**Background**

Panel builders use plug-in interface relays between a controller and its loads. The relay wears out long before the wiring does. They need a slim DIN rail relay socket, so that a fitter can change the relay without touching a wire.

**Goals**

- Connect one changeover relay to five screw terminals: three for the load, two for the coil. Take an optional protection module across the coil.
- Lock the relay in. Release it by thumb with at most 20 N, without dropping it, and survive 30 N at the end of the movement.
- Snap onto the rail and come off with a screwdriver at under 10 N. Also accept an M3 panel screw.
- Carry a replaceable white mark.

**Constraints**

- 500,000 a year, at a factory cost of 1.50 euro or less.
- One socket per 16 mm of rail. At most 90 mm high, 80 mm deep and 40 g, without relay.
- Rail: IEC 60715, 35 x 7.5 mm.
- Relay: body 29 x 13 mm, 28 mm high; blades 4.8 x 0.5 mm, 6 mm long. Three load blades lie crosswise on the centre line, 5.2 mm apart, the first 1.9 mm from one end. Two coil blades lie lengthwise, 7.5 mm apart, 12.4 mm beyond the last load blade. It is pushed home with up to 50 N.
- Module: two flat pins 0.5 mm thick, 7.5 mm apart, with round collars for 3.9 mm bores, one keyed.
- Wires: 0.5 to 2.5 mm², or two of 1.5 mm², stripped 6 to 7 mm, tightened to 0.6 Nm.
- Load 250 V, 10 A continuous; coil 24 V, under 0.2 A.
- Clearance 3 mm between load paths and from load to rail. Coil to load: clearance 5.5 mm, creepage 8 mm, 6 kV impulse.
- IP20, -40 to 70 °C; insulating parts that hold live metal to V-0.

The designer's answer:

**Five terminals in 16 mm**

The width rules everything. I take 15.6 mm for the body, which leaves 0.4 mm between neighbours. An M3 clamp that takes two 1.5 mm² wires side by side comes out 5.4 mm wide, so three load terminals abreast need 16.2 mm before any wall is drawn. Two abreast fit, 7.5 mm apart, but only 2.1 mm then lies between the clamps. I accept that for the 24 V coil pair, with a partition between them. For the load I want 3 mm without relying on a thin wall, so each load terminal gets its own tier.

The tiers step down from the relay toward the top of the socket, with faces 61, 42.5 and 24 mm from the rear and screws 8.4 mm apart. NC and NO stand on the right, COM on the left. Each step is 18.5 mm. The clamp's tongue lies 12.9 mm below its face and the wire entry starts at 13.6 mm, so 4.9 mm of entry height remains above the next tier. The coil terminals sit at the bottom, on a face at 29 mm.

For the body I compare two half shells with a front housing closed by a rear base. The shells would part on the centre line, straight through all three load blade slots. The housing and base keep the seam at the rear, and the bars drop in from one side with their contacts and cages. A solid block of this outline would weigh about 47 g (2,640 mm² x 15.6 mm x 1.13 g/cm³), over the 40 g limit before any metal. So the housing is hollow, and the unused lanes beside the load terminals are cored too.

**A clamp that holds 1.5 kN in thin strip**

At 0.6 Nm and a friction of 0.15, an M3 screw pulls about 600 Nmm / 0.41 mm = 1.5 kN. That must not pass through plastic. A cage therefore surrounds a brass tongue: the screw's tip bears on the tongue and draws the cage forward, which presses the wire on the tongue's rear face. The force closes inside the metal.

A drilled and tapped block would do, but 2.5 million machined blocks a year work against the price. I fold the cage from 0.91 mm DC01 strip instead. One thickness gives the thread under two pitches, so the ends overlap as the roof and are tapped together. That gives 1.8 mm of steel, and the screw locks the fold. Open, the cage offers 3.6 x 3.2 mm. A guard bent back from its floor shuts the entry behind a risen cage, so a wire cannot slip in on the wrong side.

The floor is the hard-worked place, so the cage must be case-hardened; the model still lists plain zinc-plated DC01. With hardening, I estimate that its skin starts to yield near 1.2 kN and that the cage gives way near 2.5 kN. Thicker strip would take wire room or width.

The screw is cold headed with a rolled thread, and a nib in its well keeps it captive. Its plain tip lets the thread run out of the open cage before the head jacks against the nib.

**Carrying 10 A past its neighbours**

The bars are 0.76 mm brass, stamped and tinned. A load bar is 4 mm wide (3.0 mm²) and its tongue 3.4 mm (2.6 mm²), so the worst density is 3.9 A/mm². The bars run at different depths: NC passes 4.2 mm in front of NO. Coil bars carry little and shrink to 1.5 mm.

Each bar ends in a pad in the blade's plane. A phosphor bronze leaf is welded to each face, and the blade spreads the pair. Brass alone could form the spring, but it relaxes more at the temperatures here. The relay leaves are 0.46 x 4.8 mm, and I expect 5 to 8 N from each. The module gets the same form in 0.3 mm strip. Posts on the base back the load contacts: 50 N shared by five contacts is 10 N, or about 3 MPa at a post's tip. Ribs under the bars support the coil contacts.

**Getting a 13 mm relay out of a row**

At 16 mm pitch, 3 mm remains between relays, which is no room for fingers. A wire clip would hold the relay but not lift it. I use a lever on moulded pivots, with a lip and two ears over the relay and an ejector bar in a groove beneath it. The bar lies 10.4 mm from the pivot, and 30° of swing lifts the relay 2.9 mm. The contacts keep their grip for 3.3 mm, so the relay stays in the socket until it is taken.

Five pairs at 8 N a leaf and a friction of 0.3 hold with 24 N. At the thumb, 35 mm up, that is 24 x 10.4 / 35 = 7 N. Sprung tails behind two bumps hold the lever shut; I estimate another 7 N to release them.

Two lugs end the swing. With 30 N at the bar's top edge, 41 mm up, each takes about 85 N. With a root of 4.4 x 1.2 mm, plain bending would give some 70 MPa. The load acts about 0.9 mm from the root, less than the lug's thickness, so the formula overstates this, but moist polyamide yields at only about 45 MPa. So the lugs are 1.7 mm thick, which gives 70 x (1.2 / 1.7)² = 35 MPa. The extra 0.5 mm lies toward the rear, in deeper pockets with shallower coring behind, because the pockets' roofs bear the same load and can't be thinned.

**The foot on the rail**

Two fixed hooks take the upper lip. A sliding acetal latch takes the lower one. Moulded spring arms would save a piece, but their preload would be a standing strain in plastic that relaxes at 70 °C. A stainless coil spring gives 1.4 N/mm x 2.5 mm = 3.5 N at rest and 6.7 N with the latch pulled 2.2 mm. The nose's holding face slopes at 20°. It wedges on the lip before the latch reaches its stop, and so presses the rail against the recess without rattle.

**Making and joining**

At half a million a year, moulds and progressive dies pay. The housing, base and lever are PA6 V0, unfilled because walls, arms and tails must spring. The housing has one rear core and two side slides, with 0.5° of draft. The base and latch are straight pulls. Pivots, ejector, detents and snaps are moulded in, so no pins or rivets are bought.

Leaves are welded to the tinned bars and a cage slipped over each tongue. The sets drop into the upturned housing: NC, NO, COM, then the coil pair. The NC bar's passage isn't in the model yet: a web about 0.7 mm thick still crosses its run, and must be cut away to beyond the bar's front face, 20.5 mm from the rear. The latch and spring go into the base, and four barbs snap the base in. Screws are pressed past their nibs and run in, the white marking strip snaps in, and the lever goes on swung open. Each socket is then tested for continuity, grip and insulation.

**Where it stands against the brief**

- Width: met at 15.6 mm. While the tails pass the bumps they stand out to about 8.1 mm from the middle; the next socket's face is at 8.2 mm.
- Height: met at 79.8 mm, 82.0 mm with the latch pulled. Depth: met at 72.2 mm.
- Mass: met at 36 g.
- Rail: met; the recess is 35.4 mm and the hooks reach 1.5 mm behind the lip of a centred rail. Latch force: met by calculation at 6.7 N, before friction.
- Panel screw: met, with a 3.4 mm hole under a 6 mm bore.
- Relay and module fit: met by 5.1 x 0.8 mm slots for the 4.8 x 0.5 mm blades, and by 3.9 mm bores 7.5 mm apart, one keyed. 50 N push: to be tested. The posts see only 3 MPa, but they stand on 1.5 mm of plate that spans the open rail.
- Wire sizes: met by the 3.6 x 3.2 mm opening. Stripped length: met; the wire stops 6.2 to 7.6 mm behind the channel's floor, and the channel is 1.2 mm deep. 0.6 Nm: to be tested once the cage is hardened, since at 1.5 kN its floor's skin may yield slightly, though the cage should give way only near 2.5 kN.
- 10 A continuous: temperature rise to be tested.
- Load to load: met at 4.2 mm between the bars. Neighbouring contacts stand under 3 mm apart in a straight line, but a solid wall of the housing parts them. Load to rail: met at 6.8 mm.
- Coil to load: clearance and creepage met, as the nearest contacts stay over 8.5 mm apart in a straight line, also with the relay in. The 6 kV impulse is to be tested, also with a panel screw fitted, because that screw stands between them.
- Thumb force of 20 N: to be tested. Relay locked in: met, by ears that reach 1.4 mm over it. Relay not dropped: met, 2.9 mm of lift against 3.3 mm of grip. 30 N at the stop: not shown yet, and to be tested. The lugs see 35 MPa against a yield of about 45 MPa, but polyamide yields sooner at 70 °C, and the pockets' roofs, which thin to 1.0 mm at the groove, have no sum. Both must be worked out for that heat; the lugs are the lever's weak spot.
- IP20: met; no opening passes a 12 mm finger. V-0: met by the grade, if it is listed for the side walls' 0.75 mm.
- -40 to 70 °C: to be tested, above all the snaps in the cold.
- White mark: met, though the strip is only 1.6 mm wide and takes very small print. Replacing it: to be tested, since its barbs hold square and an old strip must be prised out. The barbs' holding faces must first be sloped, so that they let go.
- 1.50 euro: not costed; parts, assembly and tooling must be priced before release. Folded cages, stamped bars and moulded-in pivots serve it.

design.py (build123d, millimetres) builds the pieces and their assembly, and ends with product, the parts list, where each made piece names the folder of its shop programs. Its other words: bodies: what moves as one, the first standing still; joins: how the copies of a body hold; joints: a tree, each at 0 in the pose drawn; holds_by: the pair that keeps a setting, or hand, or load; flexible: thin and springy; stops: copies that meet at the end of a range; couples: gears, screws, belts and cables; springs: their two ends; order: each copy with the way it comes from, and how far; show: about six seconds of the product at work; stands: false if it is held, hung or bolted down; mounted: what a wall, door or bench holds; bends: pressed aside as the other moves; yearly: how many are made in a year; spec: the ratings, loads, sizes and flows of such a product; turn: leaves its place by turning; tools: tool points with their payload.

FILE: design.py
"""DIN rail socket for a one-changeover plug-in relay, 250 V, 10 A.

The pieces lie as on the bench: X across, Y from the coil end to the COM end, Z from the rear face forward.
"""

from math import copysign, cos, radians, sin, tan

from build123d import *


DRAFT = 0.5
SLOPE = tan(radians(DRAFT))
PLAY = 0.1
SIDES = (-1, 1)

# Housing
HALF = 7.8
INNER = 7.05  # half the room inside, at the rear face
LENGTH = 76.4
END_WALL = 0.9
COLUMN = 3.75
NC_Y, TIER_RISE = 54.8, 8.4
NC_FACE, TIER_STEP = 61, 18.5
NO_Y, NO_FACE = NC_Y + TIER_RISE, NC_FACE - TIER_STEP
COM_Y, COM_FACE = NO_Y + TIER_RISE, NO_FACE - TIER_STEP
COIL_Y, COIL_FACE = 4.8, 29
TIERS = NC, NO, COM, COIL = (NC_Y, NC_FACE, 1), (NO_Y, NO_FACE, 1), (COM_Y, COM_FACE, 1), (COIL_Y, COIL_FACE, -1)  # screw height, face, side of the wire
TERMINALS = {"NC": (COLUMN, *NC), "NO": (COLUMN, *NO), "COM": (-COLUMN, *COM), "A2": (-COLUMN, *COIL), "A1": (COLUMN, *COIL)}
CHANNEL_FLOOR, CHANNEL_DEPTH, CHANNEL_W, DOVETAIL, SETBACK = 3.6, 1.2, 5.1, 67, 1.4
OVERHANG_Y = 50.4
WELL_D, WELL_DEPTH = 5.3, 4
SHANK_HOLE, POCKET_DEPTH = 3.3, WELL_DEPTH + 1.3  # the well's floor takes the screwdriver's push
NIB_W, NIB_REACH, NIB_DEPTH, NIB_LAND, NIB_LEAD = 1.3, 0.6, 1.2, 0.5, 0.4
CELL_HALF, CELL_END, CELL_LEG, SPARE_WALL, PARTITION = 2.8, 2.6, 3.55, 1.2, 1  # cage pockets
ENTRY_DEPTH = 13.6
SEAT_Z, SEAT_Y, SEAT_HALF, SHELF_Z = 34.9, 19.7, 6.4, 28.2
PLATEAU_HALF, PLATEAU_STEP = 4.9, 1.2
GROOVE_Y, TROUGH_Y, TROUGH_Z = (32.1, 35.4), 33, 30.9
LEDGE_ROOT, LEDGE_TIP = 21.2, 20.15
BLADE_PITCH, COM_BLADE, COIL_BLADE = 5.2, 37.9, 25.5  # relay with five flat blades of 4.8 x 0.5
NO_BLADE, NC_BLADE = COM_BLADE + BLADE_PITCH, COM_BLADE + 2 * BLADE_PITCH
BLADES = [(0, NC_BLADE, 0, 2.0), (0, NO_BLADE, 0, 2.0), (0, COM_BLADE, 0, 2.0), (-COLUMN, COIL_BLADE, 90, 1.7), (COLUMN, COIL_BLADE, 90, 1.7)]  # x, y, angle, width of the recess
RECESS_L, RECESS_DEPTH, SLOT_L, SLOT_W, SLOT_LEAD = 7.7, 0.4, 5.1, 0.8, 0.5
CONTACT_ROOF, CONTACT_CELL, PAD_ROOM = 33.8, (2.85, 1.85), 2.1  # half sizes of a contact's cell, and room for its bar
FLANK_X, FLANK_ROOF, BORE_CORING, TUBE_WALL = (3.3, 5.5), 32.6, (29, 35), 0.5  # coring in the relay seat
COIL_ROOMS, SEAT_CORING, BEND_ROOM = ((8.4, 19.5), (20.4, 27.2)), 24.3, 0.4  # the wall between the coil rooms holds the bar
BORE_Y, BORE_D, BORE_FLOOR, FIXING_D = 30.9, 6, 20, 3.4  # takes an M3 panel screw
KEY_HALF, KEY_Y, KEY_FLOOR = 1.1, (16.5, 23.6), 27
MODULE_Y, MODULE_D, MODULE_ROOF = 15.8, 3.9, 26.2
MODULE_KEY, MODULE_KEY_W = (1.3, 11.6), 3.5
PIVOT_Y, PIVOT_Z, PIVOT_D, PIVOT_LEAD = 24, 31.3, 2.5, 0.9
BUMP_Y, BUMP_Z, BUMP_H = (41.5, 44.6), (29.65, 30.25, 32), 0.8  # the bumps press the shut lever's tails on the shelves
WINDOW_Y, WINDOW_L, WINDOW_Z = (9.4, 67), 4, (2.1, 4.3)
CUTOUT_L = 36  # clears the rail

# Marking strip
STRIP_Y, STRIP_L, STRIP_W, STRIP_T = 8.65, 14.1, 1.6, 1
PEG_X, PEG_L, PEG_BARB, PEG_LEAD = (5.2, 5.9), 3.5, 0.5, 1  # barbed legs

# Base and latch, for the 35 x 7.5 top-hat rail of IEC 60715
RAIL_Y, RAIL_RECESS, RAIL_FLOOR, RAIL_SLOT, RAIL_REACH = 38, 35.4, 3.5, 1.2, 1.7
RAIL_LOW, RAIL_HIGH = RAIL_Y - RAIL_RECESS / 2, RAIL_Y + RAIL_RECESS / 2
CATCH_Z = RAIL_FLOOR - RAIL_SLOT
BASE_TOP, BASE_HALF, BASE_END, BASE_WALL = 5, 6.95, 1.1, 1.2
POST_HALF, RIB_Y = (1.6, 0.7), {"COM": (40.4, 67), "NO": (45.6, 58.2), "coil": (8.8, 24.9)}
GUSSET_L = 4.6
SKIRT_Y, SKIRT_TOP = 62, 9  # gives the COM cage over 5.5 of creepage to the side window
SUMP_Y, SUMP_W, SUMP_TAPER = (72.8, 74.85), 5.2, 6  # closed pocket for the COM cage's wire guard
BARB_Z, BARB_H, BARB_LAND = WINDOW_Z[0] + PLAY, 0.65, 0.5
HOOK_X, HOOK_LEAD = (1.2, 5.6), 1
LATCH_HALF, LATCH_TAB, LATCH_TRAVEL, LATCH_Z = 4.15, 3.2, 2.2, (0.2, 3.35)
NOSE_REACH, NOSE_Z, RAMP_TOP = 1.9, CATCH_Z - PLAY, CATCH_Z - 0.4  # the nose is a wedge: the spring presses the rail on the recess's floor
TAB_TOP, TAB_SLOT = 4.5, (-2.6, 2.6, -1.9, -0.4)  # takes a 4 mm screwdriver
WING_HALF, WING_Y, WING_Z = 5.3, (END_WALL + LATCH_TRAVEL, 19), 1.2
LIP_Y, LIP_L, LIP_TOP, SLIDE_PLAY = (5.5, 15.7), 4.5, WING_Z - PLAY, 0.2
SPRING_D, SPRING_WIRE, SPRING_COILS, SPRING_FREE, SPRING_FITTED = 3, 0.4, 9, 13, 10.5
SPRING_Y, SPRING_Z, SPRING_ROOM, SPRING_SLACK = 7, 3.4, SPRING_D / 2 + PLAY, 0.5
LATCH_CORING = (2.4, 3.5)

# Screws and cages
SCREW_D, SCREW_PITCH, SCREW_L = 3, 0.5, 9
DOG_D, DOG_L, DOG_CHAMFER, THREAD_LEAD = 2.3, 1.7, 0.2, 0.35  # a plain tip: the thread runs out of the open cage before the head meets its nib
HEAD_D, HEAD_RIM, HEAD_H, HEAD_SEAT = 4.9, 2, 2.3, WELL_DEPTH - PLAY
CROSS_L, CROSS_W, CROSS_DEPTH, DRIVE_SLOT_DEPTH = 3.4, 0.85, 1.5, 0.9  # the cross's wings are straight
POINT_D, POINT_DEPTH = (1.7, 0.7), 1.8  # the cone that centres the driver
SCREW_ANGLE = {"NC": -22, "NO": 45, "COM": -52, "A2": 0, "A1": -28}
TONGUE_DEPTH = HEAD_SEAT + SCREW_L
CAGE_W, CAGE_L, CAGE_T, CAGE_R, CAGE_TRAVEL = 5.4, 4.8, 0.91, 0.46, 3.2  # folded from strip
LAP_Z, LAP_END, LAP_GAP = 0.2, 1.75, 0.3  # the strip's ends overlap as the roof, and are tapped together
CAGE_LIFT = 1.7
CAGE_TOP = LAP_Z + 2 * CAGE_T + LAP_GAP
TOOTH_D, TOOTH_H = 1.1, 0.2  # a pip that bites the wire
GUARD_W, GUARD_NECK, GUARD_L, GUARD_ROOT = 4.4, 2.6, 4.3, 1.4  # shuts the wire entry behind the risen cage
GUARD_SHOULDER, FLOOR_NOTCH = 1.5, 0.8  # below and above the floor's face

# Contacts: each is a pair of leaves, welded to both faces of a bar's pad
LEAF_IN, LEAF_OUT, LEAF_FLARE, LEAF_FREE = 15, 40, 1.35, 1.5  # the noses are bent LEAF_FREE degrees further than they sit
RELAY_LEAF_T, RELAY_LEAF_W, RELAY_LEAF_Z, RELAY_LEAF_L = 0.46, 4.8, 21.5, 11  # presses a 0.5 blade with 5 to 8 N
MODULE_LEAF_T, MODULE_LEAF_W, MODULE_LEAF_Z, MODULE_LEAF_L = 0.3, 3.2, 17, 7.9

# Bars
BAR_T, BAR_R, BAR_W = 0.76, 0.65, 4
TONGUE_W, TONGUE_TIP, TONGUE_ROOT, LEG_OFFSET = 3.4, 2.4, 4, 2.6
LANE_X = COLUMN - TONGUE_W / 2
RUN_Z = {"NC": 20.5, "NO": 15.5, "COM": COM_FACE - TONGUE_DEPTH, "coil": COIL_FACE - TONGUE_DEPTH}  # front faces
PAD_LAP, MODULE_LAP = 3.5, 2.3
PAD_TOP = RELAY_LEAF_Z + PAD_LAP
PAD_ROOF = PAD_TOP + PLAY
CAGE_FLOOR = -BAR_T - CAGE_TRAVEL - TOOTH_H  # its face, from the tongue's front face, with the cage open
COIL_RUN_X, COIL_LINK_Y, COIL_PAD_W = (5.15, 6.65), (8, 9.8), 3.6
COIL_PADS = [(MODULE_Y, MODULE_LEAF_W, MODULE_LEAF_Z + MODULE_LAP), (COIL_BLADE, COIL_PAD_W, PAD_TOP)]  # y, width, top

# Lever; points are (y, z)
ARM_IN, ARM_DRAFT, SWING = 6.6, 0.6, 30
HEEL, HEEL_R, WAIST, WAIST_R = (21, 28.3), 3, (24.85, 48), 2
TAIL_TIP, TAIL_ROOT, TAIL_Z, TAIL_T, ARM_END = 44.8, 40.6, 30, (1.05, 0.75), 38.5
CROWN, KNEE = (32, 50.4), (24.1, 62.8)
THUMB_Y, THUMB_Z = 17.4, (53.4, 72.2)
LIP, GRIP_START, GRIP_END = (21.3, 64), (19.8, 65.6), (18.6, THUMB_Z[1])
GRIP_GROOVES, GRIP_NOTCH, THUMB_R = 6, 0.35, 3
EAR_X, EAR_Y = 4, 22.6  # ears at both ends of the lip reach 1.4 over a relay 29 long
EJECTOR, EJECTOR_D = (34.4, 31.9), 1.5  # lies deep enough to lift the relay by under 3, so that its blades stay gripped
WEB_Y, WEB_Z = (19.1, 20.1), (51.6, 63)  # for a relay 29 to 30 long and 28 high
NOTCH_X, NOTCH_END = (-1.5, 4), 60
CLIP_Z, CLIP_Y, CLIP_SLIT, CLIP_IN = (53.8, 58.9), (22.6, 21.9), 0.7, 6.25  # the hooks steady a relay 13 wide
CLIP_T, CLIP_LAND, CLIP_RAMP, CLIP_LEAD = 0.6, 0.6, 2, 0.7
LUG_IN, LUG_Y, LUG_Z, LUG_ROOM = 5.1, (30, EJECTOR[0]), (27.8, 29.5), 0.2  # lugs inside the arms end the swing
LUG_FLOOR = LUG_Z[0] - PLAY  # floor of the lugs' pockets, behind the shelves


def tapered(section, plane, length, draft=DRAFT):
    """The section, laid on the plane and extruded along its normal, narrowing by the draft."""
    with BuildPart() as prism:
        extrude(section, amount=length, taper=draft)
    return plane * prism.part


def drafted(x0, x1, y0, y1, z0, z1):
    """A block of these sizes at z0, which narrows by the draft toward z1."""
    plane = Plane(((x0 + x1) / 2, (y0 + y1) / 2, z0), x_dir=(1, 0, 0), z_dir=(0, 0, z1 - z0))
    return tapered(Face.make_rect(abs(x1 - x0), abs(y1 - y0)), plane, abs(z1 - z0))


def box(x0, x1, y0, y1, z0, z1):
    """A plain block between these faces."""
    return Solid.make_box(abs(x1 - x0), abs(y1 - y0), abs(z1 - z0), Plane((min(x0, x1), min(y0, y1), min(z0, z1))))


def outline(*points):
    """A closed outline for the sketch in hand, whichever way round its points run."""
    turn = sum(a[0] * b[1] - a[1] * b[0] for a, b in zip(points, points[1:] + points[:1]))
    return Polygon(*(points if turn > 0 else points[::-1]), align=None, mode=Mode.PRIVATE)


def folded(path, thickness, radius):
    """The section of a strip that is bent along this centre line."""
    with BuildSketch() as section:
        for side in (Side.LEFT, Side.RIGHT):
            with BuildLine():
                FilletPolyline(*path, radius=radius + thickness / 2)
                offset(amount=thickness / 2, side=side)
            make_face()
    return section.sketch


def tier_edge(y, face, way, end):
    """Side outline of a tier's wire side, from its face back to z = end."""
    floor = y + way * CHANNEL_FLOOR
    top = floor + way * CHANNEL_DEPTH
    return [(floor, face), (floor, face - SETBACK), (top, face - SETBACK), (top + way * (face - SETBACK - end) * SLOPE, end)]


def cell(x, y, face, way):
    """A cage pocket's sizes at the rear face. NC and NO have room for the bar's leg; the others guide the cage at both ends."""
    grow = (face - POCKET_DEPTH) * SLOPE
    inner = CELL_END if (x, y, face, way) in (TERMINALS["COM"], TERMINALS["A1"], TERMINALS["A2"]) else CELL_LEG
    return x - CELL_HALF - grow, x + CELL_HALF + grow, y - way * (inner + grow), y + way * (CELL_END + grow)


def housing_rooms():
    """The rooms inside the housing. All open to the rear, where their sizes are given."""
    rooms = [drafted(-INNER, INNER, END_WALL, LENGTH - END_WALL, 0, BASE_TOP)]
    rooms.append(drafted(-LATCH_HALF - SLIDE_PLAY, LATCH_HALF + SLIDE_PLAY, -1, 2, 0, RAIL_FLOOR))
    for tier in TIERS:
        y, face, way = tier
        for x in (-COLUMN, COLUMN):
            x0, x1, y0, y1 = cell(x, *tier)
            if (x, *tier) in TERMINALS.values():
                entry = y + way * (CHANNEL_FLOOR + (face - SETBACK) * SLOPE)  # meets the channel's floor: the wire entry
                rooms += [drafted(x0, x1, y0, y1, 0, face - POCKET_DEPTH), drafted(x0, x1, y0, entry, 0, face - ENTRY_DEPTH)]
            else:
                rooms.append(drafted(copysign(PARTITION - min(abs(x0), abs(x1)), x), copysign(INNER, x), y0, y1, 0, face - SPARE_WALL))
    # Beside the COM cage: room for the base's skirt, and coring
    rooms.append(drafted(-INNER, -COLUMN, SKIRT_Y, LENGTH - END_WALL, 0, SKIRT_TOP + PLAY))
    rooms.append(drafted(-INNER, -PARTITION / 2, NO_Y, cell(*TERMINALS["COM"])[2] - PARTITION, 0, COM_FACE - SPARE_WALL))
    # Load side: a cell for each contact, and crossings whose roofs hold the bars
    along, across = CONTACT_CELL
    for y in (NC_BLADE, NO_BLADE, COM_BLADE):
        rooms += [drafted(-along, along, y - across, y + across, 0, CONTACT_ROOF), drafted(-INNER, INNER, y - PAD_ROOM, y + PAD_ROOM, 0, PAD_ROOF)]
        rooms += [drafted(s * FLANK_X[0], s * FLANK_X[1], y - across, y + across, 0, FLANK_ROOF) for s in SIDES]
    crossings = [(NC_BLADE, NC_Y, PAD_ROOF), (NO_BLADE, NO_Y, RUN_Z["NO"] + PLAY), (NC_Y, NO_Y, RUN_Z["NO"] + BEND_ROOM), (COM_BLADE, COM_Y - CAGE_L / 2, RUN_Z["COM"] + PLAY)]
    rooms += [drafted(-INNER, INNER, y0, y1, 0, roof) for y0, y1, roof in crossings]
    # Coil side: a lane for each bar, a cell for its relay contact, room for the strip's barb, and coring beside the fixing bore
    tube = Pos(0, BORE_Y) * Solid.make_cone(BORE_D / 2 + TUBE_WALL, BORE_D / 2 + TUBE_WALL + SEAT_Z * SLOPE, SEAT_Z)
    for s in SIDES:
        x0, x1, y0 = s * PARTITION / 2, s * INNER, COIL_Y + CAGE_L / 2
        rooms += [drafted(x0, x1, y0, COIL_BLADE, 0, RUN_Z["coil"] + PLAY), *[drafted(x0, x1, *ends, 0, MODULE_ROOF) for ends in COIL_ROOMS]]
        rooms.append(drafted(s * (COLUMN - across), s * (COLUMN + across), COIL_BLADE - along, COIL_BLADE + along, 0, CONTACT_ROOF))
        rooms.append(drafted(x0, s * COLUMN, SEAT_CORING, COIL_ROOMS[1][1], 0, CONTACT_ROOF))
        rooms.append(drafted(s * COLUMN, x1, COIL_BLADE - along, COIL_BLADE + along, 0, SHELF_Z - SPARE_WALL))
        rooms.append(drafted(s * (PEG_X[0] - 2 * PEG_BARB), x1, y0, MODULE_Y, 0, COIL_FACE - STRIP_T - PEG_L + PLAY))
        rooms.append(drafted(s * (COLUMN - across), x1, *BORE_CORING, 0, LUG_FLOOR - SPARE_WALL) - tube)
    with BuildPart() as pins:
        for x, y, face, _ in TERMINALS.values():
            with BuildSketch(Plane.XY.offset(face - POCKET_DEPTH)), Locations((x, y)):
                Circle(SHANK_HOLE / 2)
            extrude(amount=POCKET_DEPTH - WELL_DEPTH)
            add(drafted(x, x + (WELL_D + PLAY) / 2, y - (NIB_W + PLAY) / 2, y + (NIB_W + PLAY) / 2, face - POCKET_DEPTH, face - NIB_DEPTH))  # window under the nib
        with BuildSketch(), Locations((0, BORE_Y)):
            Circle(FIXING_D / 2 + BORE_FLOOR * SLOPE)
        extrude(amount=BORE_FLOOR, taper=DRAFT)
    return rooms + pins.solids()


def lug_roof(y):
    """The z of the lugs' front faces at this y, with the lever swung open."""
    return PIVOT_Z + (y - PIVOT_Y) * tan(radians(SWING)) + (LUG_Z[1] - PIVOT_Z) / cos(radians(SWING))


def make_housing():
    with BuildPart() as housing:
        # Stepped side outline
        with BuildSketch(Plane.YZ):
            add(outline(
                *tier_edge(*COIL, 0)[::-1], (SEAT_Y - (SEAT_Z - COIL_FACE) * SLOPE, COIL_FACE), (SEAT_Y, SEAT_Z),
                (OVERHANG_Y - (NC_FACE - SEAT_Z) * SLOPE, SEAT_Z), (OVERHANG_Y, NC_FACE),
                *tier_edge(*NC, NO_FACE), *tier_edge(*NO, COM_FACE), *tier_edge(*COM, 0)))
            with Locations((RAIL_Y, RAIL_FLOOR / 2)):
                Rectangle(CUTOUT_L, RAIL_FLOOR, mode=Mode.SUBTRACT)
        extrude(amount=HALF, both=True)
        # Dovetail channels
        with BuildSketch(mode=Mode.PRIVATE) as dovetail:
            Trapezoid(CHANNEL_W, 2 * CHANNEL_DEPTH, DOVETAIL, align=(Align.CENTER, Align.MIN))
        for y, face, way in TIERS:
            mouths = [Plane((s * COLUMN, y + way * CHANNEL_FLOOR, face - SETBACK), x_dir=(-way, 0, 0), z_dir=(0, 0, -1)) for s in SIDES]
            add([tapered(dovetail.sketch, mouth, TIER_STEP - SETBACK) for mouth in mouths], mode=Mode.SUBTRACT)
        # Screw wells: the head is pressed in past a ramped nib, which then keeps it
        for x, y, face, _ in TERMINALS.values():
            with BuildSketch(Plane.XY.offset(face)), Locations((x, y)):
                Circle(WELL_D / 2)
            extrude(amount=-WELL_DEPTH, taper=DRAFT, mode=Mode.SUBTRACT)
            with BuildSketch(Plane((x + WELL_D / 2, y, face), x_dir=(1, 0, 0), z_dir=(0, -1, 0))):
                add(outline((PLAY, 0), (NIB_LEAD - NIB_REACH, 0), (-NIB_REACH, NIB_LAND - NIB_DEPTH), (-NIB_REACH, -NIB_DEPTH), (PLAY, -NIB_DEPTH)))
            extrude(amount=NIB_W / 2, both=True)
        # Shelves for the lever's arms, with a ledge under each heel
        shelf_end, seat_end = (OVERHANG_Y - (NC_FACE - z) * SLOPE for z in (SHELF_Z, SEAT_Z))
        for s in SIDES:
            with BuildSketch(Plane.YZ.offset(s * SEAT_HALF)):
                add(outline((LEDGE_ROOT, SHELF_Z), (shelf_end, SHELF_Z), (seat_end, SEAT_Z), (LEDGE_TIP, SEAT_Z), (LEDGE_ROOT, PIVOT_Z)))
            extrude(amount=s * HALF, mode=Mode.SUBTRACT)
            add(box(s * PLATEAU_HALF, s * SEAT_HALF, GROOVE_Y[1], seat_end, SEAT_Z - PLATEAU_STEP, SEAT_Z), mode=Mode.SUBTRACT)
            # Pocket whose roof stops the lever's lug
            with BuildSketch(Plane.YZ.offset(s * (LUG_IN - LUG_ROOM))):
                low, (mouth, high) = LUG_Y[0] - LUG_ROOM, GROOVE_Y
                add(outline((low, LUG_FLOOR), (high, LUG_FLOOR), (high, lug_roof(mouth)), (mouth, lug_roof(mouth)), (low, lug_roof(low))))
            extrude(amount=s * HALF, mode=Mode.SUBTRACT)
            # Pivot, with a lead-in for the lever, which goes on swung open
            with BuildSketch(Plane.YZ.offset(s * SEAT_HALF)), Locations((PIVOT_Y, PIVOT_Z)):
                Circle(PIVOT_D / 2)
            extrude(amount=s * (HALF - SEAT_HALF))
            with BuildSketch(Plane((0, PIVOT_Y, PIVOT_Z)).rotated((SWING, 0, 0))):
                rim = PIVOT_D / 2
                add(outline((s * HALF, rim - PIVOT_LEAD), (s * HALF, rim), (s * (SEAT_HALF + PLAY), rim)))
            extrude(amount=PIVOT_D / 2, both=True, mode=Mode.SUBTRACT)
            # Detent bump
            with BuildSketch(Plane.XZ.offset(-BUMP_Y[1])):
                add(outline((s * SEAT_HALF, BUMP_Z[0]), (s * (SEAT_HALF + BUMP_H), BUMP_Z[1]), (s * SEAT_HALF, BUMP_Z[2])))
            extrude(amount=BUMP_Y[1] - BUMP_Y[0])
            # Windows for the base's barbs
            add([box(s * BASE_HALF, s * HALF, y - WINDOW_L / 2, y + WINDOW_L / 2, *WINDOW_Z) for y in WINDOW_Y], mode=Mode.SUBTRACT)
        # Relay seat: stepped ejector groove, fixing bore, key slot and blade slots, chamfered all round
        add([box(-SEAT_HALF, SEAT_HALF, y, GROOVE_Y[1], z, SEAT_Z) for y, z in ((GROOVE_Y[0], SEAT_Z - PLATEAU_STEP), (TROUGH_Y, TROUGH_Z))], mode=Mode.SUBTRACT)
        with BuildSketch(Plane.XY.offset(SEAT_Z)), Locations((0, BORE_Y)):
            Circle(BORE_D / 2)
        extrude(amount=BORE_FLOOR - SEAT_Z, taper=DRAFT, mode=Mode.SUBTRACT)
        add(drafted(-KEY_HALF, KEY_HALF, *KEY_Y, SEAT_Z, KEY_FLOOR), mode=Mode.SUBTRACT)
        for x, y, angle, width in BLADES:
            slot = Plane(Pos(x, y, SEAT_Z) * Rot(0, 0, angle))
            with BuildSketch(slot):
                Rectangle(RECESS_L, width)
            extrude(amount=-RECESS_DEPTH, mode=Mode.SUBTRACT)
            with BuildSketch(slot.offset(-RECESS_DEPTH)):
                Rectangle(SLOT_L + 2 * SLOT_LEAD, width)
            with BuildSketch(slot.offset(-RECESS_DEPTH - SLOT_LEAD)) as throat:
                Rectangle(SLOT_L, SLOT_W)
            loft(ruled=True, mode=Mode.SUBTRACT)
            extrude(throat.sketch, amount=-SLOT_LEAD, mode=Mode.SUBTRACT)
        # Module bay: two bores, the right one with a keyed extension
        with BuildSketch(Plane.XY.offset(COIL_FACE)), Locations(*[(s * COLUMN, MODULE_Y) for s in SIDES]):
            Circle(MODULE_D / 2)
        extrude(amount=MODULE_ROOF - COIL_FACE, mode=Mode.SUBTRACT)
        with BuildSketch(Plane.XY.offset(COIL_FACE)):
            SlotCenterPoint(((COLUMN + MODULE_KEY[0]) / 2, (MODULE_Y + MODULE_KEY[1]) / 2), MODULE_KEY, MODULE_KEY_W)
        extrude(amount=KEY_FLOOR - COIL_FACE, mode=Mode.SUBTRACT)
        # Seat of the marking strip
        with BuildSketch(Plane.XY.offset(COIL_FACE)), Locations((0, STRIP_Y)):
            Rectangle(STRIP_L + PLAY, STRIP_W + PLAY)
        extrude(amount=-STRIP_T, mode=Mode.SUBTRACT)
        edges, floor = [STRIP_Y + s * (STRIP_W + PLAY) / 2 for s in SIDES], COIL_FACE - STRIP_T
        add([drafted(s * (PEG_X[0] - PEG_BARB - PLAY), s * (PEG_X[1] + PLAY), *edges, floor, floor - PEG_L) for s in SIDES], mode=Mode.SUBTRACT)
        add(housing_rooms(), mode=Mode.SUBTRACT)
    return housing.part


def base_windows():
    """Windows in the base's plate, over the rail hooks and the latch's lips."""
    hooks = [box(s * HOOK_X[0], s * HOOK_X[1], RAIL_HIGH - RAIL_REACH, RAIL_HIGH, CATCH_Z, BASE_TOP) for s in SIDES]
    lips = [drafted(s * (LATCH_HALF + PLAY), s * (WING_HALF + SLIDE_PLAY + PLAY), y - LIP_L / 2 - PLAY, y + LIP_L / 2 + PLAY, BASE_TOP, LIP_TOP) for s in SIDES for y in LIP_Y]
    return hooks + lips


def base_sump():
    """The pocket that the open COM cage's guard dips into, tapered to lead it in."""
    mouth, tip = Plane((-COLUMN, sum(SUMP_Y) / 2, BASE_TOP), x_dir=(1, 0, 0), z_dir=(0, 0, -1)), RUN_Z["COM"] + CAGE_FLOOR - GUARD_L
    return tapered(Face.make_rect(SUMP_W, SUMP_Y[1] - SUMP_Y[0]), mouth, BASE_TOP - tip + SLIDE_PLAY, SUMP_TAPER)


def make_base():
    with BuildPart() as base:
        add([drafted(-BASE_HALF, BASE_HALF, BASE_END, LENGTH - BASE_END, BARB_Z, z) for z in (0, BASE_TOP)])
        # Rail recess, coring and the latch's channel
        add(drafted(-HALF, HALF, RAIL_LOW, RAIL_HIGH, 0, RAIL_FLOOR), mode=Mode.SUBTRACT)
        for s, end in zip(SIDES, (SUMP_Y[0], LENGTH - BASE_END)):
            add(drafted(s * BASE_WALL / 2, s * (BASE_HALF - BASE_WALL), RAIL_HIGH + BASE_WALL, end - BASE_WALL, 0, RAIL_FLOOR), mode=Mode.SUBTRACT)
        add(drafted(-WING_HALF - SLIDE_PLAY, WING_HALF + SLIDE_PLAY, 0, WING_Y[1] + RAIL_FLOOR * SLOPE, 0, RAIL_FLOOR), mode=Mode.SUBTRACT)
        add(drafted(-LATCH_HALF - SLIDE_PLAY, LATCH_HALF + SLIDE_PLAY, 0, RAIL_Y, 0, RAIL_FLOOR), mode=Mode.SUBTRACT)
        for s in SIDES:
            add([box(s * (LATCH_HALF + SLIDE_PLAY), s * (WING_HALF + 2 * SLIDE_PLAY), y - LIP_L / 2, y + LIP_L / 2, 0, LIP_TOP) for y in LIP_Y])
            # Fixed hook for the rail's upper lip
            with BuildSketch(Plane.YZ.offset(s * HOOK_X[0])):
                root, tip = RAIL_HIGH + PLAY, RAIL_HIGH - RAIL_REACH
                add(outline((root, 0), (root, CATCH_Z), (tip, CATCH_Z), (tip, HOOK_LEAD), (tip + HOOK_LEAD, 0)))
            extrude(amount=s * (HOOK_X[1] - HOOK_X[0]))
            # Barbs
            for y in WINDOW_Y:
                with BuildSketch(Plane.XZ.offset(-y)):
                    root, tip = s * (BASE_HALF - PLAY), s * (BASE_HALF + BARB_H)
                    add(outline((root, BARB_Z), (tip, BARB_Z), (tip, BARB_Z + BARB_LAND), (root, WINDOW_Z[1])))
                extrude(amount=WINDOW_L / 2 - SLIDE_PLAY, both=True)
        add(base_windows(), mode=Mode.SUBTRACT)
        add(box(-SPRING_ROOM, SPRING_ROOM, SPRING_Y, SPRING_Y + SPRING_FITTED + SPRING_SLACK, RAIL_FLOOR, BASE_TOP), mode=Mode.SUBTRACT)
        with BuildSketch(Plane.XY.offset(RAIL_FLOOR)), Locations((0, BORE_Y)):
            Circle(FIXING_D / 2)
        extrude(amount=BASE_TOP - RAIL_FLOOR, mode=Mode.SUBTRACT)
        # Beside the COM cage: a skirt that overlaps the housing's wall, and the pocket for its guard
        add(drafted(-BASE_HALF, -COLUMN - CAGE_W / 2, SKIRT_Y + PLAY, LENGTH - BASE_END, BARB_Z, SKIRT_TOP) - box(-HALF, 0, 0, LENGTH, 0, RAIL_FLOOR))
        add(base_sump(), mode=Mode.SUBTRACT)
        # The middle fin parts COM from NO; posts under the contacts bear the force of plugging in
        under = {name: z - BAR_T - PLAY for name, z in RUN_Z.items()}
        for y0, y1, name in ((COM_BLADE, COM_Y - CELL_LEG, "COM"), (NO_BLADE, NO_Y - SLIDE_PLAY, "NO")):
            add(drafted(-BASE_WALL / 2, BASE_WALL / 2, y0, y1, BASE_TOP, RUN_Z[name] - PLAY))
        add([drafted(-POST_HALF[0], POST_HALF[0], y - POST_HALF[1], y + POST_HALF[1], BASE_TOP, RELAY_LEAF_Z - PLAY) for y in (COM_BLADE, NO_BLADE, NC_BLADE)])
        # Ribs under the bars; at COM, A1 and A2 they also stop the wire
        ribs = [(0, -1, y, "COM") for y in RIB_Y["COM"]] + [(0, 1, y, "NO") for y in RIB_Y["NO"]] + [(s * LANE_X, s, y, "coil") for s in SIDES for y in RIB_Y["coil"]]
        for x, s, y, name in ribs:
            add(drafted(x, s * (LANE_X + BAR_W), y - BASE_WALL / 2, y + BASE_WALL / 2, BASE_TOP, under[name]))
        # Gussets behind the coil terminals' wire stops
        stop = RIB_Y["coil"][0]
        add([drafted(s * LANE_X, s * (LANE_X + BASE_WALL), stop, stop + GUSSET_L, BASE_TOP, under["coil"]) for s in SIDES])
    return base.part


def make_rail_latch():
    back, front = LATCH_Z
    nose = RAIL_LOW + NOSE_REACH
    with BuildPart() as latch:
        with BuildSketch(Plane.YZ):
            add(outline((-LATCH_TAB - 1, back), (RAIL_LOW + PLAY, back), (nose, RAMP_TOP), (nose, NOSE_Z), (WING_Y[1], front),
                        (2 - LATCH_TAB, front), (1 - LATCH_TAB, TAB_TOP), (-LATCH_TAB - 1, TAB_TOP)))
        extrude(amount=HALF, both=True)
        back_half, front_half = (drafted(-LATCH_HALF, LATCH_HALF, -LATCH_TAB, RAIL_Y, RAMP_TOP, z) for z in (0, BASE_TOP))
        add(back_half + front_half, mode=Mode.INTERSECT)
        add([box(s * (LATCH_HALF - PLAY), s * WING_HALF, *WING_Y, WING_Z, front) for s in SIDES])
        # Spring groove, screwdriver slot and coring
        floor, y0, y1 = SPRING_Z - SPRING_ROOM, SPRING_Y - SPRING_SLACK, SPRING_Y + SPRING_FITTED
        add([box(-SPRING_ROOM, SPRING_ROOM, y0, y1, floor, front), drafted(*TAB_SLOT, TAB_TOP, 0)], mode=Mode.SUBTRACT)
        add([box(-LATCH_CORING[1], LATCH_CORING[1], *ends, floor, front) for ends in ((END_WALL, y0 - BASE_WALL), (y1 + BASE_WALL, RAIL_LOW))], mode=Mode.SUBTRACT)
        add([box(s * LATCH_CORING[0], s * LATCH_CORING[1], y0, y1, floor, front) for s in SIDES], mode=Mode.SUBTRACT)
    return latch.part


def make_latch_spring():
    with BuildPart() as spring:
        with BuildSketch():
            Circle(SPRING_D / 2)
            Circle(SPRING_D / 2 - SPRING_WIRE, mode=Mode.SUBTRACT)
        extrude(amount=SPRING_FITTED)
    return spring.part


def lever_gap():
    """The room between the arms, drafted both ways from a crest that runs past the ejector bar to the web's edge."""
    reach = 50
    wide = ARM_IN + reach * tan(radians(ARM_DRAFT))
    with BuildPart() as gap:
        with BuildSketch(Plane((0, *EJECTOR))) as section:
            add(outline(*[(s * x, y) for s in SIDES for x, y in ((wide, -reach), (ARM_IN, 0), (wide, reach))[::s]]))
        extrude(amount=-reach)
        extrude(section.sketch, amount=reach + 5, dir=(0, WEB_Y[1] - EJECTOR[0], WEB_Z[0] - EJECTOR[1]))
    return gap.part


def lever_underside():
    """The recess under the web."""
    return box(-ARM_IN - PLAY, ARM_IN + PLAY, 0, WEB_Y[0], WEB_Z[0], LIP[1] + 1)


def make_lever():
    with BuildPart() as lever:
        with BuildSketch(Plane.YZ) as arm:
            with BuildLine():
                FilletPolyline((TAIL_TIP, SHELF_Z), HEEL, WAIST, (THUMB_Y, THUMB_Z[0]), radius=(HEEL_R, WAIST_R))
                Polyline((THUMB_Y, THUMB_Z[0]), (THUMB_Y, THUMB_Z[1]), GRIP_END, GRIP_START)
                RadiusArc(GRIP_START, LIP, -THUMB_R)
                Line(LIP, KNEE)
                ThreePointArc(KNEE, CROWN, (TAIL_ROOT, TAIL_Z))
                Polyline((TAIL_ROOT, TAIL_Z), (TAIL_TIP, TAIL_Z), (TAIL_TIP, SHELF_Z))
            make_face()
        extrude(amount=HALF, both=True)
        add(lever_gap(), mode=Mode.SUBTRACT)
        # Web and thumb bar, whose lip and ears lie over the relay's top edge
        with BuildSketch(Plane.YZ):
            add(outline((WEB_Y[0], WEB_Z[0]), (WEB_Y[1], WEB_Z[0]), (WEB_Y[1], WEB_Z[1]), (EAR_Y, WEB_Z[1]), (EAR_Y, THUMB_Z[1]), (THUMB_Y, THUMB_Z[1]), (THUMB_Y, LIP[1]), (WEB_Y[0], LIP[1])))
            add(arm.sketch_local, mode=Mode.INTERSECT)
        extrude(amount=HALF, both=True)
        add([lever_underside(), box(*NOTCH_X, *WEB_Y, WEB_Z[0], NOTCH_END), box(-EAR_X, EAR_X, LIP[0], EAR_Y, WEB_Z[1], LIP[1])], mode=Mode.SUBTRACT)
        # Grip ribs
        with BuildSketch(Plane.YZ):
            with Locations(*[Vector(GRIP_START) + (Vector(GRIP_END) - Vector(GRIP_START)) * (n + 0.3) / GRIP_GROOVES for n in range(GRIP_GROOVES)]):
                Rectangle(GRIP_NOTCH, GRIP_NOTCH, rotation=45)
        extrude(amount=HALF, both=True, mode=Mode.SUBTRACT)
        # Ejector bar and pivot eyes
        with BuildSketch(Plane.YZ), Locations(EJECTOR):
            Circle(EJECTOR_D / 2)
        extrude(amount=HALF, both=True)
        with BuildSketch(Plane.YZ), Locations((PIVOT_Y, PIVOT_Z)):
            Circle(PIVOT_D / 2 + PLAY)
        extrude(amount=HALF, both=True, mode=Mode.SUBTRACT)
        for s in SIDES:
            # Stop lug
            with BuildSketch(Plane.XY.offset(LUG_Z[0])):
                tip = s * (LUG_IN + (LUG_Y[1] - LUG_Y[0]) * SLOPE)
                add(outline((s * HALF, LUG_Y[0]), (s * HALF, LUG_Y[1]), (s * LUG_IN, LUG_Y[1]), (tip, LUG_Y[0])))
            extrude(amount=LUG_Z[1] - LUG_Z[0])
            # The tails taper, to spring over the detent bumps clear of the next socket
            with BuildSketch(Plane.XY.offset(SHELF_Z)):
                root, end = (s * (ARM_IN + t) for t in TAIL_T)
                add(outline((s * HALF, ARM_END), (s * HALF, TAIL_TIP), (end, TAIL_TIP), (root, ARM_END + 1)))
            extrude(amount=10, mode=Mode.SUBTRACT)
            # A window with a sprung hook that steadies the relay's cover
            with BuildSketch(Plane.YZ.offset(s * (CLIP_IN - 2 * PLAY))):
                add(outline((WEB_Y[0], CLIP_Z[0]), (CLIP_Y[0], CLIP_Z[0]), (CLIP_Y[1], CLIP_Z[1]), (WEB_Y[0], CLIP_Z[1])))
            extrude(amount=s * HALF, mode=Mode.SUBTRACT)
            with BuildSketch(Plane.XZ.offset(-WEB_Y[1])):
                inner, outer, tip = s * ARM_IN, s * (ARM_IN + CLIP_T), CLIP_Z[1] - CLIP_SLIT
                add(outline((outer, CLIP_Z[0]), (outer, tip), (s * CLIP_IN, tip), (s * CLIP_IN, tip - CLIP_LAND), (inner, tip - CLIP_RAMP), (inner, CLIP_Z[0])))
            edge = CLIP_Y[1] - CLIP_SLIT
            extrude(amount=WEB_Y[1] - edge)
            with BuildSketch(Plane.XY.offset(tip)):
                add(outline((inner, edge), (s * CLIP_IN, edge), (s * CLIP_IN, edge - CLIP_LEAD)))
            extrude(amount=-CLIP_RAMP, mode=Mode.SUBTRACT)
    return lever.part


def make_marking_strip():
    with BuildPart() as strip:
        with BuildSketch(Plane.XZ):
            Rectangle(STRIP_L, STRIP_T, align=(Align.CENTER, Align.MIN))
            inner, outer = PEG_X
            leg = [(inner, 0), (outer, 0), (outer, -PEG_L), (outer + PEG_BARB, -PEG_L), (outer, -PEG_L - PEG_LEAD), (inner, -PEG_L - PEG_LEAD)]
            add([outline(*[(s * x, z) for x, z in leg]) for s in SIDES])
        extrude(amount=STRIP_W / 2, both=True)
    return strip.part


def screw_tip():
    """Outline (r, z) of the plain tip, which also finds the cage's hole at assembly."""
    return [(r, z - SCREW_L) for r, z in ((0, 0), (DOG_D / 2 - DOG_CHAMFER, 0), (DOG_D / 2, DOG_CHAMFER), (DOG_D / 2, DOG_L))]


def make_terminal_screw():
    with BuildPart() as screw:
        with BuildSketch(Plane.XZ):
            with BuildLine():
                Polyline((0, HEAD_H), *screw_tip(), (SCREW_D / 2, DOG_L + THREAD_LEAD - SCREW_L), (SCREW_D / 2, 0), (HEAD_D / 2, 0), (HEAD_D / 2, HEAD_RIM))
                TangentArc((0, HEAD_H), (HEAD_D / 2, HEAD_RIM), tangent=(1, 0))
            make_face()
        revolve(axis=Axis.Z)
        # Cross and slot drive
        with BuildSketch(Plane.XY.offset(HEAD_H)):
            Rectangle(CROSS_L, CROSS_W)
            Rectangle(CROSS_W, CROSS_L)
        extrude(amount=-CROSS_DEPTH, mode=Mode.SUBTRACT)
        with BuildSketch(Plane.XY.offset(HEAD_H)):
            Rectangle(2 * HEAD_D, CROSS_W)
        extrude(amount=-DRIVE_SLOT_DEPTH, mode=Mode.SUBTRACT)
        with Locations((0, 0, HEAD_H - POINT_DEPTH / 2)):
            Cone(POINT_D[1] / 2, POINT_D[0] / 2, POINT_DEPTH, mode=Mode.SUBTRACT)
    return screw.part


def cage_path():
    """Centre line (x, z) of the cage's strip: inner lap, wall, floor, wall and outer lap."""
    wall, floor, inner, outer = (CAGE_W - CAGE_T) / 2, CAGE_FLOOR - CAGE_T / 2, LAP_Z + CAGE_T / 2, CAGE_TOP - CAGE_T / 2
    return [(LAP_END, inner), (-wall, inner), (-wall, floor), (wall, floor), (wall, outer), (-wall, outer)]


def guard_path():
    """Centre line (y, z) of the wire guard, from the middle of the floor."""
    y, z = GUARD_ROOT + PLAY + CAGE_R + CAGE_T / 2, CAGE_FLOOR - CAGE_T / 2
    return [(0, z), (y, z), (y, CAGE_FLOOR - GUARD_L)]


def make_cage():
    """The cage stands open; z = 0 is the tongue's front face, and the wire comes from +y."""
    with BuildPart() as cage:
        with BuildSketch(Plane.XZ):
            add(folded(cage_path(), CAGE_T, CAGE_R))
        extrude(amount=CAGE_L / 2, both=True)
        add(box(-CAGE_W, CAGE_W, GUARD_ROOT, CAGE_L, CAGE_FLOOR - GUARD_L, CAGE_FLOOR + FLOOR_NOTCH), mode=Mode.SUBTRACT)
        # Wire guard: a neck round the bend, then a plate as wide as the entry
        with BuildSketch(Plane.YZ):
            add(folded(guard_path(), CAGE_T, CAGE_R))
        extrude(amount=GUARD_NECK / 2, both=True)
        y = guard_path()[-1][0]
        add(box(-GUARD_W / 2, GUARD_W / 2, y - CAGE_T / 2, y + CAGE_T / 2, CAGE_FLOOR - GUARD_L, CAGE_FLOOR - GUARD_SHOULDER))
        # Embossed pip and tapped hole
        for z, mode in ((CAGE_FLOOR, Mode.ADD), (CAGE_FLOOR - CAGE_T, Mode.SUBTRACT)):
            with Locations((0, 0, z + TOOTH_H / 2)):
                Cone(TOOTH_D / 2 + TOOTH_H, TOOTH_D / 2, TOOTH_H, mode=mode)
        with BuildSketch():
            Circle(SCREW_D / 2)
        extrude(amount=CAGE_TOP, mode=Mode.SUBTRACT)
    return cage.part


def leaf_path(thickness, length):
    """Centre line (y, z) of a leaf that lies on a pad. Its nose, bent round two thicknesses, meets its mate's at y = 0."""
    lap, bend, lean = (BAR_T + thickness) / 2, radians(LEAF_OUT + LEAF_IN), radians(LEAF_OUT - LEAF_IN)
    nose = thickness * (3 - 2.5 * cos(lean / 2) / cos(bend / 2))
    flare = (nose + LEAF_FLARE * sin(radians(LEAF_OUT)), length + LEAF_FLARE * cos(radians(LEAF_OUT)))
    return [(lap, 0), (lap, length - (lap - nose) / tan(radians(LEAF_IN))), (nose, length), flare]


def make_leaf(thickness, width, length):
    with BuildPart() as leaf:
        with BuildSketch(Plane.YZ):
            add(folded(leaf_path(thickness, length), thickness, 2 * thickness))
        extrude(amount=width / 2, both=True)
    return leaf.part


def make_relay_contact():
    return make_leaf(RELAY_LEAF_T, RELAY_LEAF_W, RELAY_LEAF_L)


def make_module_contact():
    return make_leaf(MODULE_LEAF_T, MODULE_LEAF_W, MODULE_LEAF_L)


def bar_path(name, blade):
    """Centre line (y, z) of a load bar: tongue, leg to the rear, run down, and riser in the blade's plane."""
    _, y, face, _ = TERMINALS[name]
    tongue, run = face - TONGUE_DEPTH - BAR_T / 2, RUN_Z[name] - BAR_T / 2
    leg = y - LEG_OFFSET - BAR_T / 2
    drop = [(leg, tongue), (leg, run)] if name != "COM" else []
    return [(y + TONGUE_TIP, tongue), *drop, (blade, run), (blade, PAD_TOP)]


def make_load_bar(name, blade):
    x, y, face, _ = TERMINALS[name]
    s, path = x / COLUMN, bar_path(name, blade)
    with BuildPart() as bar:
        with BuildSketch(Plane.YZ.offset(-s * RELAY_LEAF_W / 2)):
            add(folded(path, BAR_T, BAR_R))
        extrude(amount=s * (RELAY_LEAF_W / 2 + LANE_X + BAR_W))
        # The tongue is narrowed for the cage
        add(box(s * (LANE_X + TONGUE_W), s * HALF, y - TONGUE_ROOT, LENGTH, face - TONGUE_DEPTH - TONGUE_ROOT, face), mode=Mode.SUBTRACT)
        # The bar keeps to its lane but for the pad, which stands clear for an electrode from each side
        with BuildSketch(Plane.YZ.offset(s * LANE_X)):
            Rectangle(LENGTH, NC_FACE, align=Align.MIN)
            with Locations((blade, RELAY_LEAF_Z + PAD_LAP / 2)):
                Rectangle(2 * BAR_T, PAD_LAP, mode=Mode.SUBTRACT)
        extrude(amount=-s * HALF, mode=Mode.SUBTRACT)
    return bar.part


def make_nc_bar():
    return make_load_bar("NC", NC_BLADE)


def make_no_bar():
    return make_load_bar("NO", NO_BLADE)


def make_com_bar():
    return make_load_bar("COM", COM_BLADE)


def coil_pad_path(top):
    """Centre line (x, z) across a coil bar, at a pad that stands in the blade's plane."""
    z = RUN_Z["coil"] - BAR_T / 2
    return [(COIL_RUN_X[1], z), (COLUMN, z), (COLUMN, top)]


def make_a1_bar():
    with BuildPart() as bar:
        back, front = RUN_Z["coil"] - BAR_T, RUN_Z["coil"]
        add(box(LANE_X, LANE_X + TONGUE_W, COIL_Y - TONGUE_TIP, COIL_LINK_Y[1], back, front))
        add(box(*COIL_RUN_X, COIL_LINK_Y[0], COIL_BLADE, back, front))
        for y, width, top in COIL_PADS:
            with BuildSketch(Plane.XZ.offset(-y)):
                add(folded(coil_pad_path(top), BAR_T, BAR_R))
            extrude(amount=width / 2, both=True)
    return bar.part


def make_a2_bar():
    return mirror(make_a1_bar(), Plane.YZ)


# The socket hangs upright, its front toward -y
UPRIGHT = Pos(0, 0, LATCH_TAB) * Rot(90, 0, 0)
FRONT, REAR, UP, DOWN = [0, -1, 0], [0, 1, 0], [0, 0, 1], [0, 0, -1]


def at(x, y, z):
    return [x, -z, y + LATCH_TAB]

if __name__ == "__main__":
    screw, cage, relay_contact, module_contact = make_terminal_screw(), make_cage(), make_relay_contact(), make_module_contact()
    assembly = Compound(children=[
        UPRIGHT * make_housing(),  # Housing-1
        UPRIGHT * make_base(),  # Base-1
        UPRIGHT * make_lever(),  # Lever-1
        UPRIGHT * make_rail_latch(),  # Rail latch-1
        UPRIGHT * Pos(0, SPRING_Y, SPRING_Z) * Rot(-90, 0, 0) * make_latch_spring(),  # Latch spring-1
        UPRIGHT * Pos(0, STRIP_Y, COIL_FACE - STRIP_T) * make_marking_strip(),  # Marking strip-1
        UPRIGHT * make_nc_bar(),  # NC bar-1
        UPRIGHT * make_no_bar(),  # NO bar-1
        UPRIGHT * make_com_bar(),  # COM bar-1
        UPRIGHT * make_a2_bar(),  # A2 bar-1
        UPRIGHT * make_a1_bar(),  # A1 bar-1
        *[UPRIGHT * Pos(x, y, RELAY_LEAF_Z) * Rot(0, 0, angle + turn) * relay_contact for x, y, angle, _ in BLADES for turn in (0, 180)],  # Relay contact
        *[UPRIGHT * Pos(s * COLUMN, MODULE_Y, MODULE_LEAF_Z) * Rot(0, 0, turn) * module_contact for s in SIDES for turn in (90, 270)],  # Module contact
        *[UPRIGHT * Pos(x, y, face - TONGUE_DEPTH + CAGE_LIFT) * Rot(0, 0, 0 if way > 0 else 180) * cage for x, y, face, way in TERMINALS.values()],  # Cage
        *[UPRIGHT * Pos(x, y, face - HEAD_SEAT) * Rot(0, 0, SCREW_ANGLE[name]) * screw for name, (x, y, face, _) in TERMINALS.items()],  # Terminal screw
    ])

POLES = list(enumerate(TERMINALS, 1))
LEAVES = {name: [[f"Relay contact-{k}"] + ([f"Module contact-{k - 6}"] if n > 3 else []) for k in (2 * n - 1, 2 * n)] for n, name in POLES}  # on one face of the pads, and on the other
CAGE_RANGE = [-CAGE_LIFT, CAGE_TRAVEL - CAGE_LIFT]
SCREW_RANGE = [360 * end / SCREW_PITCH for end in CAGE_RANGE]
GREY = "#4b4a52 plastic"

product = {
    "name": "DIN rail relay socket",
    "yearly": 500000,
    "pieces": {
        "Housing": {"folder": "housing", "material": "PA6 V0", "finish": GREY},
        "Base": {"folder": "base", "material": "PA6 V0", "finish": GREY},
        "Lever": {"folder": "lever", "material": "PA6 V0", "finish": GREY, "flexible": True},  # only arms, tails and hooks spring; the thumb bar is stiff
        "Rail latch": {"folder": "rail_latch", "material": "acetal (POM)", "finish": GREY},
        "Latch spring": {"folder": "latch_spring", "material": "stainless steel 304", "finish": "stainless steel"},
        "Marking strip": {"folder": "marking_strip", "material": "PA6 V0", "finish": "white plastic"},
        **{f"{name} bar": {"folder": f"{name.lower()}_bar", "material": "brass C260", "finish": "tin"} for name in TERMINALS},
        "Relay contact": {"folder": "relay_contact", "material": "phosphor bronze", "finish": "tin"},
        "Module contact": {"folder": "module_contact", "material": "phosphor bronze", "finish": "tin"},
        "Cage": {"folder": "cage", "material": "steel DC01", "finish": "zinc steel",
                 "threads": [{"male": False, "d": SCREW_D, "pitch": SCREW_PITCH, "from": [0, 0, LAP_Z], "to": [0, 0, CAGE_TOP]}]},
        "Terminal screw": {"folder": "terminal_screw", "material": "bolt steel 23MnB4", "finish": "zinc steel",
                           "threads": [{"male": True, "d": SCREW_D, "pitch": SCREW_PITCH, "from": [0, 0, DOG_L - SCREW_L], "to": [0, 0, -1]}]},
    },
    "bodies": {
        "socket": ["Housing-1"], "lever": ["Lever-1"], "latch": ["Rail latch-1"],
        **{f"{name} screw": [f"Terminal screw-{n}"] for n, name in POLES},
        **{f"{name} cage": [f"Cage-{n}"] for n, name in POLES},
    },
    "joins": [
        ["Base-1", "Housing-1", "snap"],
        ["Marking strip-1", "Housing-1", "snap"],
        *[[f"Terminal screw-{n}", "Housing-1", "snap"] for n, _ in POLES],  # each is only captive behind its nib, and still turns
        *[[leaf, f"{name} bar-1", "weld"] for name in TERMINALS for side in LEAVES[name] for leaf in side],  # one spot weld through leaf, pad and leaf
    ],
    "joints": [
        {"name": "lever", "type": "hinge", "on": "socket", "moves": "lever", "at": at(0, PIVOT_Y, PIVOT_Z), "axis": [1, 0, 0], "range": [0, SWING], "holds_by": ["Lever-1", "Housing-1"]},
        {"name": "latch", "type": "slide", "on": "socket", "moves": "latch", "at": at(0, SPRING_Y, SPRING_Z), "axis": DOWN, "range": [0, LATCH_TRAVEL]},
        *[{"name": f"{name} screw", "type": "hinge", "on": "socket", "moves": f"{name} screw", "at": at(*TERMINALS[name][:3]), "axis": REAR, "range": SCREW_RANGE} for name in TERMINALS],
        *[{"name": f"{name} cage", "type": "slide", "on": "socket", "moves": f"{name} cage", "at": at(x, y, face - TONGUE_DEPTH), "axis": FRONT, "range": CAGE_RANGE}
          for name, (x, y, face, _) in TERMINALS.items()],
    ],
    "couples": [{"follows": f"{name} cage", "drive": f"{name} screw", "ratio": SCREW_PITCH / 360, "between": [f"Cage-{n}", f"Terminal screw-{n}"]} for n, name in POLES],
    "stops": [
        *[{"joint": "lever", "at": end, "between": ["Lever-1", "Housing-1"]} for end in (0, SWING)],
        {"joint": "latch", "at": 0, "between": ["Rail latch-1", "Base-1"]},
        {"joint": "latch", "at": LATCH_TRAVEL, "between": ["Rail latch-1", "Housing-1"]},
        # A wire stops its cage sooner
        *[{"joint": f"{name} cage", "at": end, "between": [f"Cage-{n}", f"{name} bar-1"]} for n, name in POLES for end in CAGE_RANGE],
    ],
    "bends": [["Lever-1", "Housing-1"]],
    "springs": [{"copy": "Latch spring-1", "from": ["socket", at(0, SPRING_Y, SPRING_Z)], "to": ["latch", at(0, SPRING_Y + SPRING_FITTED, SPRING_Z)]}],
    "order": [
        *[{"group": name, "steps": [
            {"put": [f"{name} bar-1"]},
            *[{"put": side, "from": FRONT, "travel": 40} for side in LEAVES[name]],
            {"put": [f"Cage-{n}"], "from": UP if TERMINALS[name][3] > 0 else DOWN, "travel": 8}]} for n, name in POLES],
        {"group": "foot", "steps": [
            {"put": ["Base-1"]},
            {"put": ["Rail latch-1"], "from": DOWN, "travel": 25},
            {"put": ["Latch spring-1"], "from": FRONT, "travel": 25}]},
        {"put": ["Housing-1"]},
        *[{"put": [f"@{name}"], "from": REAR, "travel": 65} for name in TERMINALS],
        {"put": ["@foot"], "from": REAR, "travel": 25},
        {"put": [f"Terminal screw-{n}" for n, _ in POLES], "from": FRONT, "travel": 15},
        {"put": ["Marking strip-1"], "from": FRONT, "travel": 10},
        {"put": ["Lever-1"], "turn": {"at": at(0, PIVOT_Y, PIVOT_Z), "axis": [1, 0, 0], "angle": SWING},
         "path": [[0, -4 * sin(radians(SWING)), 4 * cos(radians(SWING))], [0, -40, 0]]},
    ],
    "show": [
        {"move": {"latch": LATCH_TRAVEL}, "seconds": 0.6},
        {"move": {"latch": 0}, "seconds": 0.4},
        *[{"move": {f"{name} screw": turn for name in TERMINALS}, "seconds": 1.5} for turn in (SCREW_RANGE[0], 0)],
        {"move": {"lever": SWING}, "seconds": 1.2},
        {"move": {"lever": 0}, "seconds": 1.2},
    ],
    "stands": False,
    "mounted": ["Base-1"],  # the rail is held between its hooks and the latch
    "spec": {
        "volts": 250, "amps": 10, "hz": 50, "watts_lost": 0.6, "ip": 20,
        "ka": 1,  # behind the panel's 10 A fuse; the socket breaks nothing
        "bil_kv": 6,  # coil to load; to the rail it is 4
        "grams": 36,
        "mates": [["Base-1", "DIN foot"], ["Housing-1", "relay socket 5 blade"]],
        "loads": [{"joint": "lever", "newtons": 30}, *[{"joint": f"{name} screw", "newton_metres": 0.6} for name in TERMINALS]],
        "swap": {"pull": FRONT, "grip": "Housing-1", "release": "latch", "live": False, "tools": True},  # it swings off about the upper hooks
    },
}
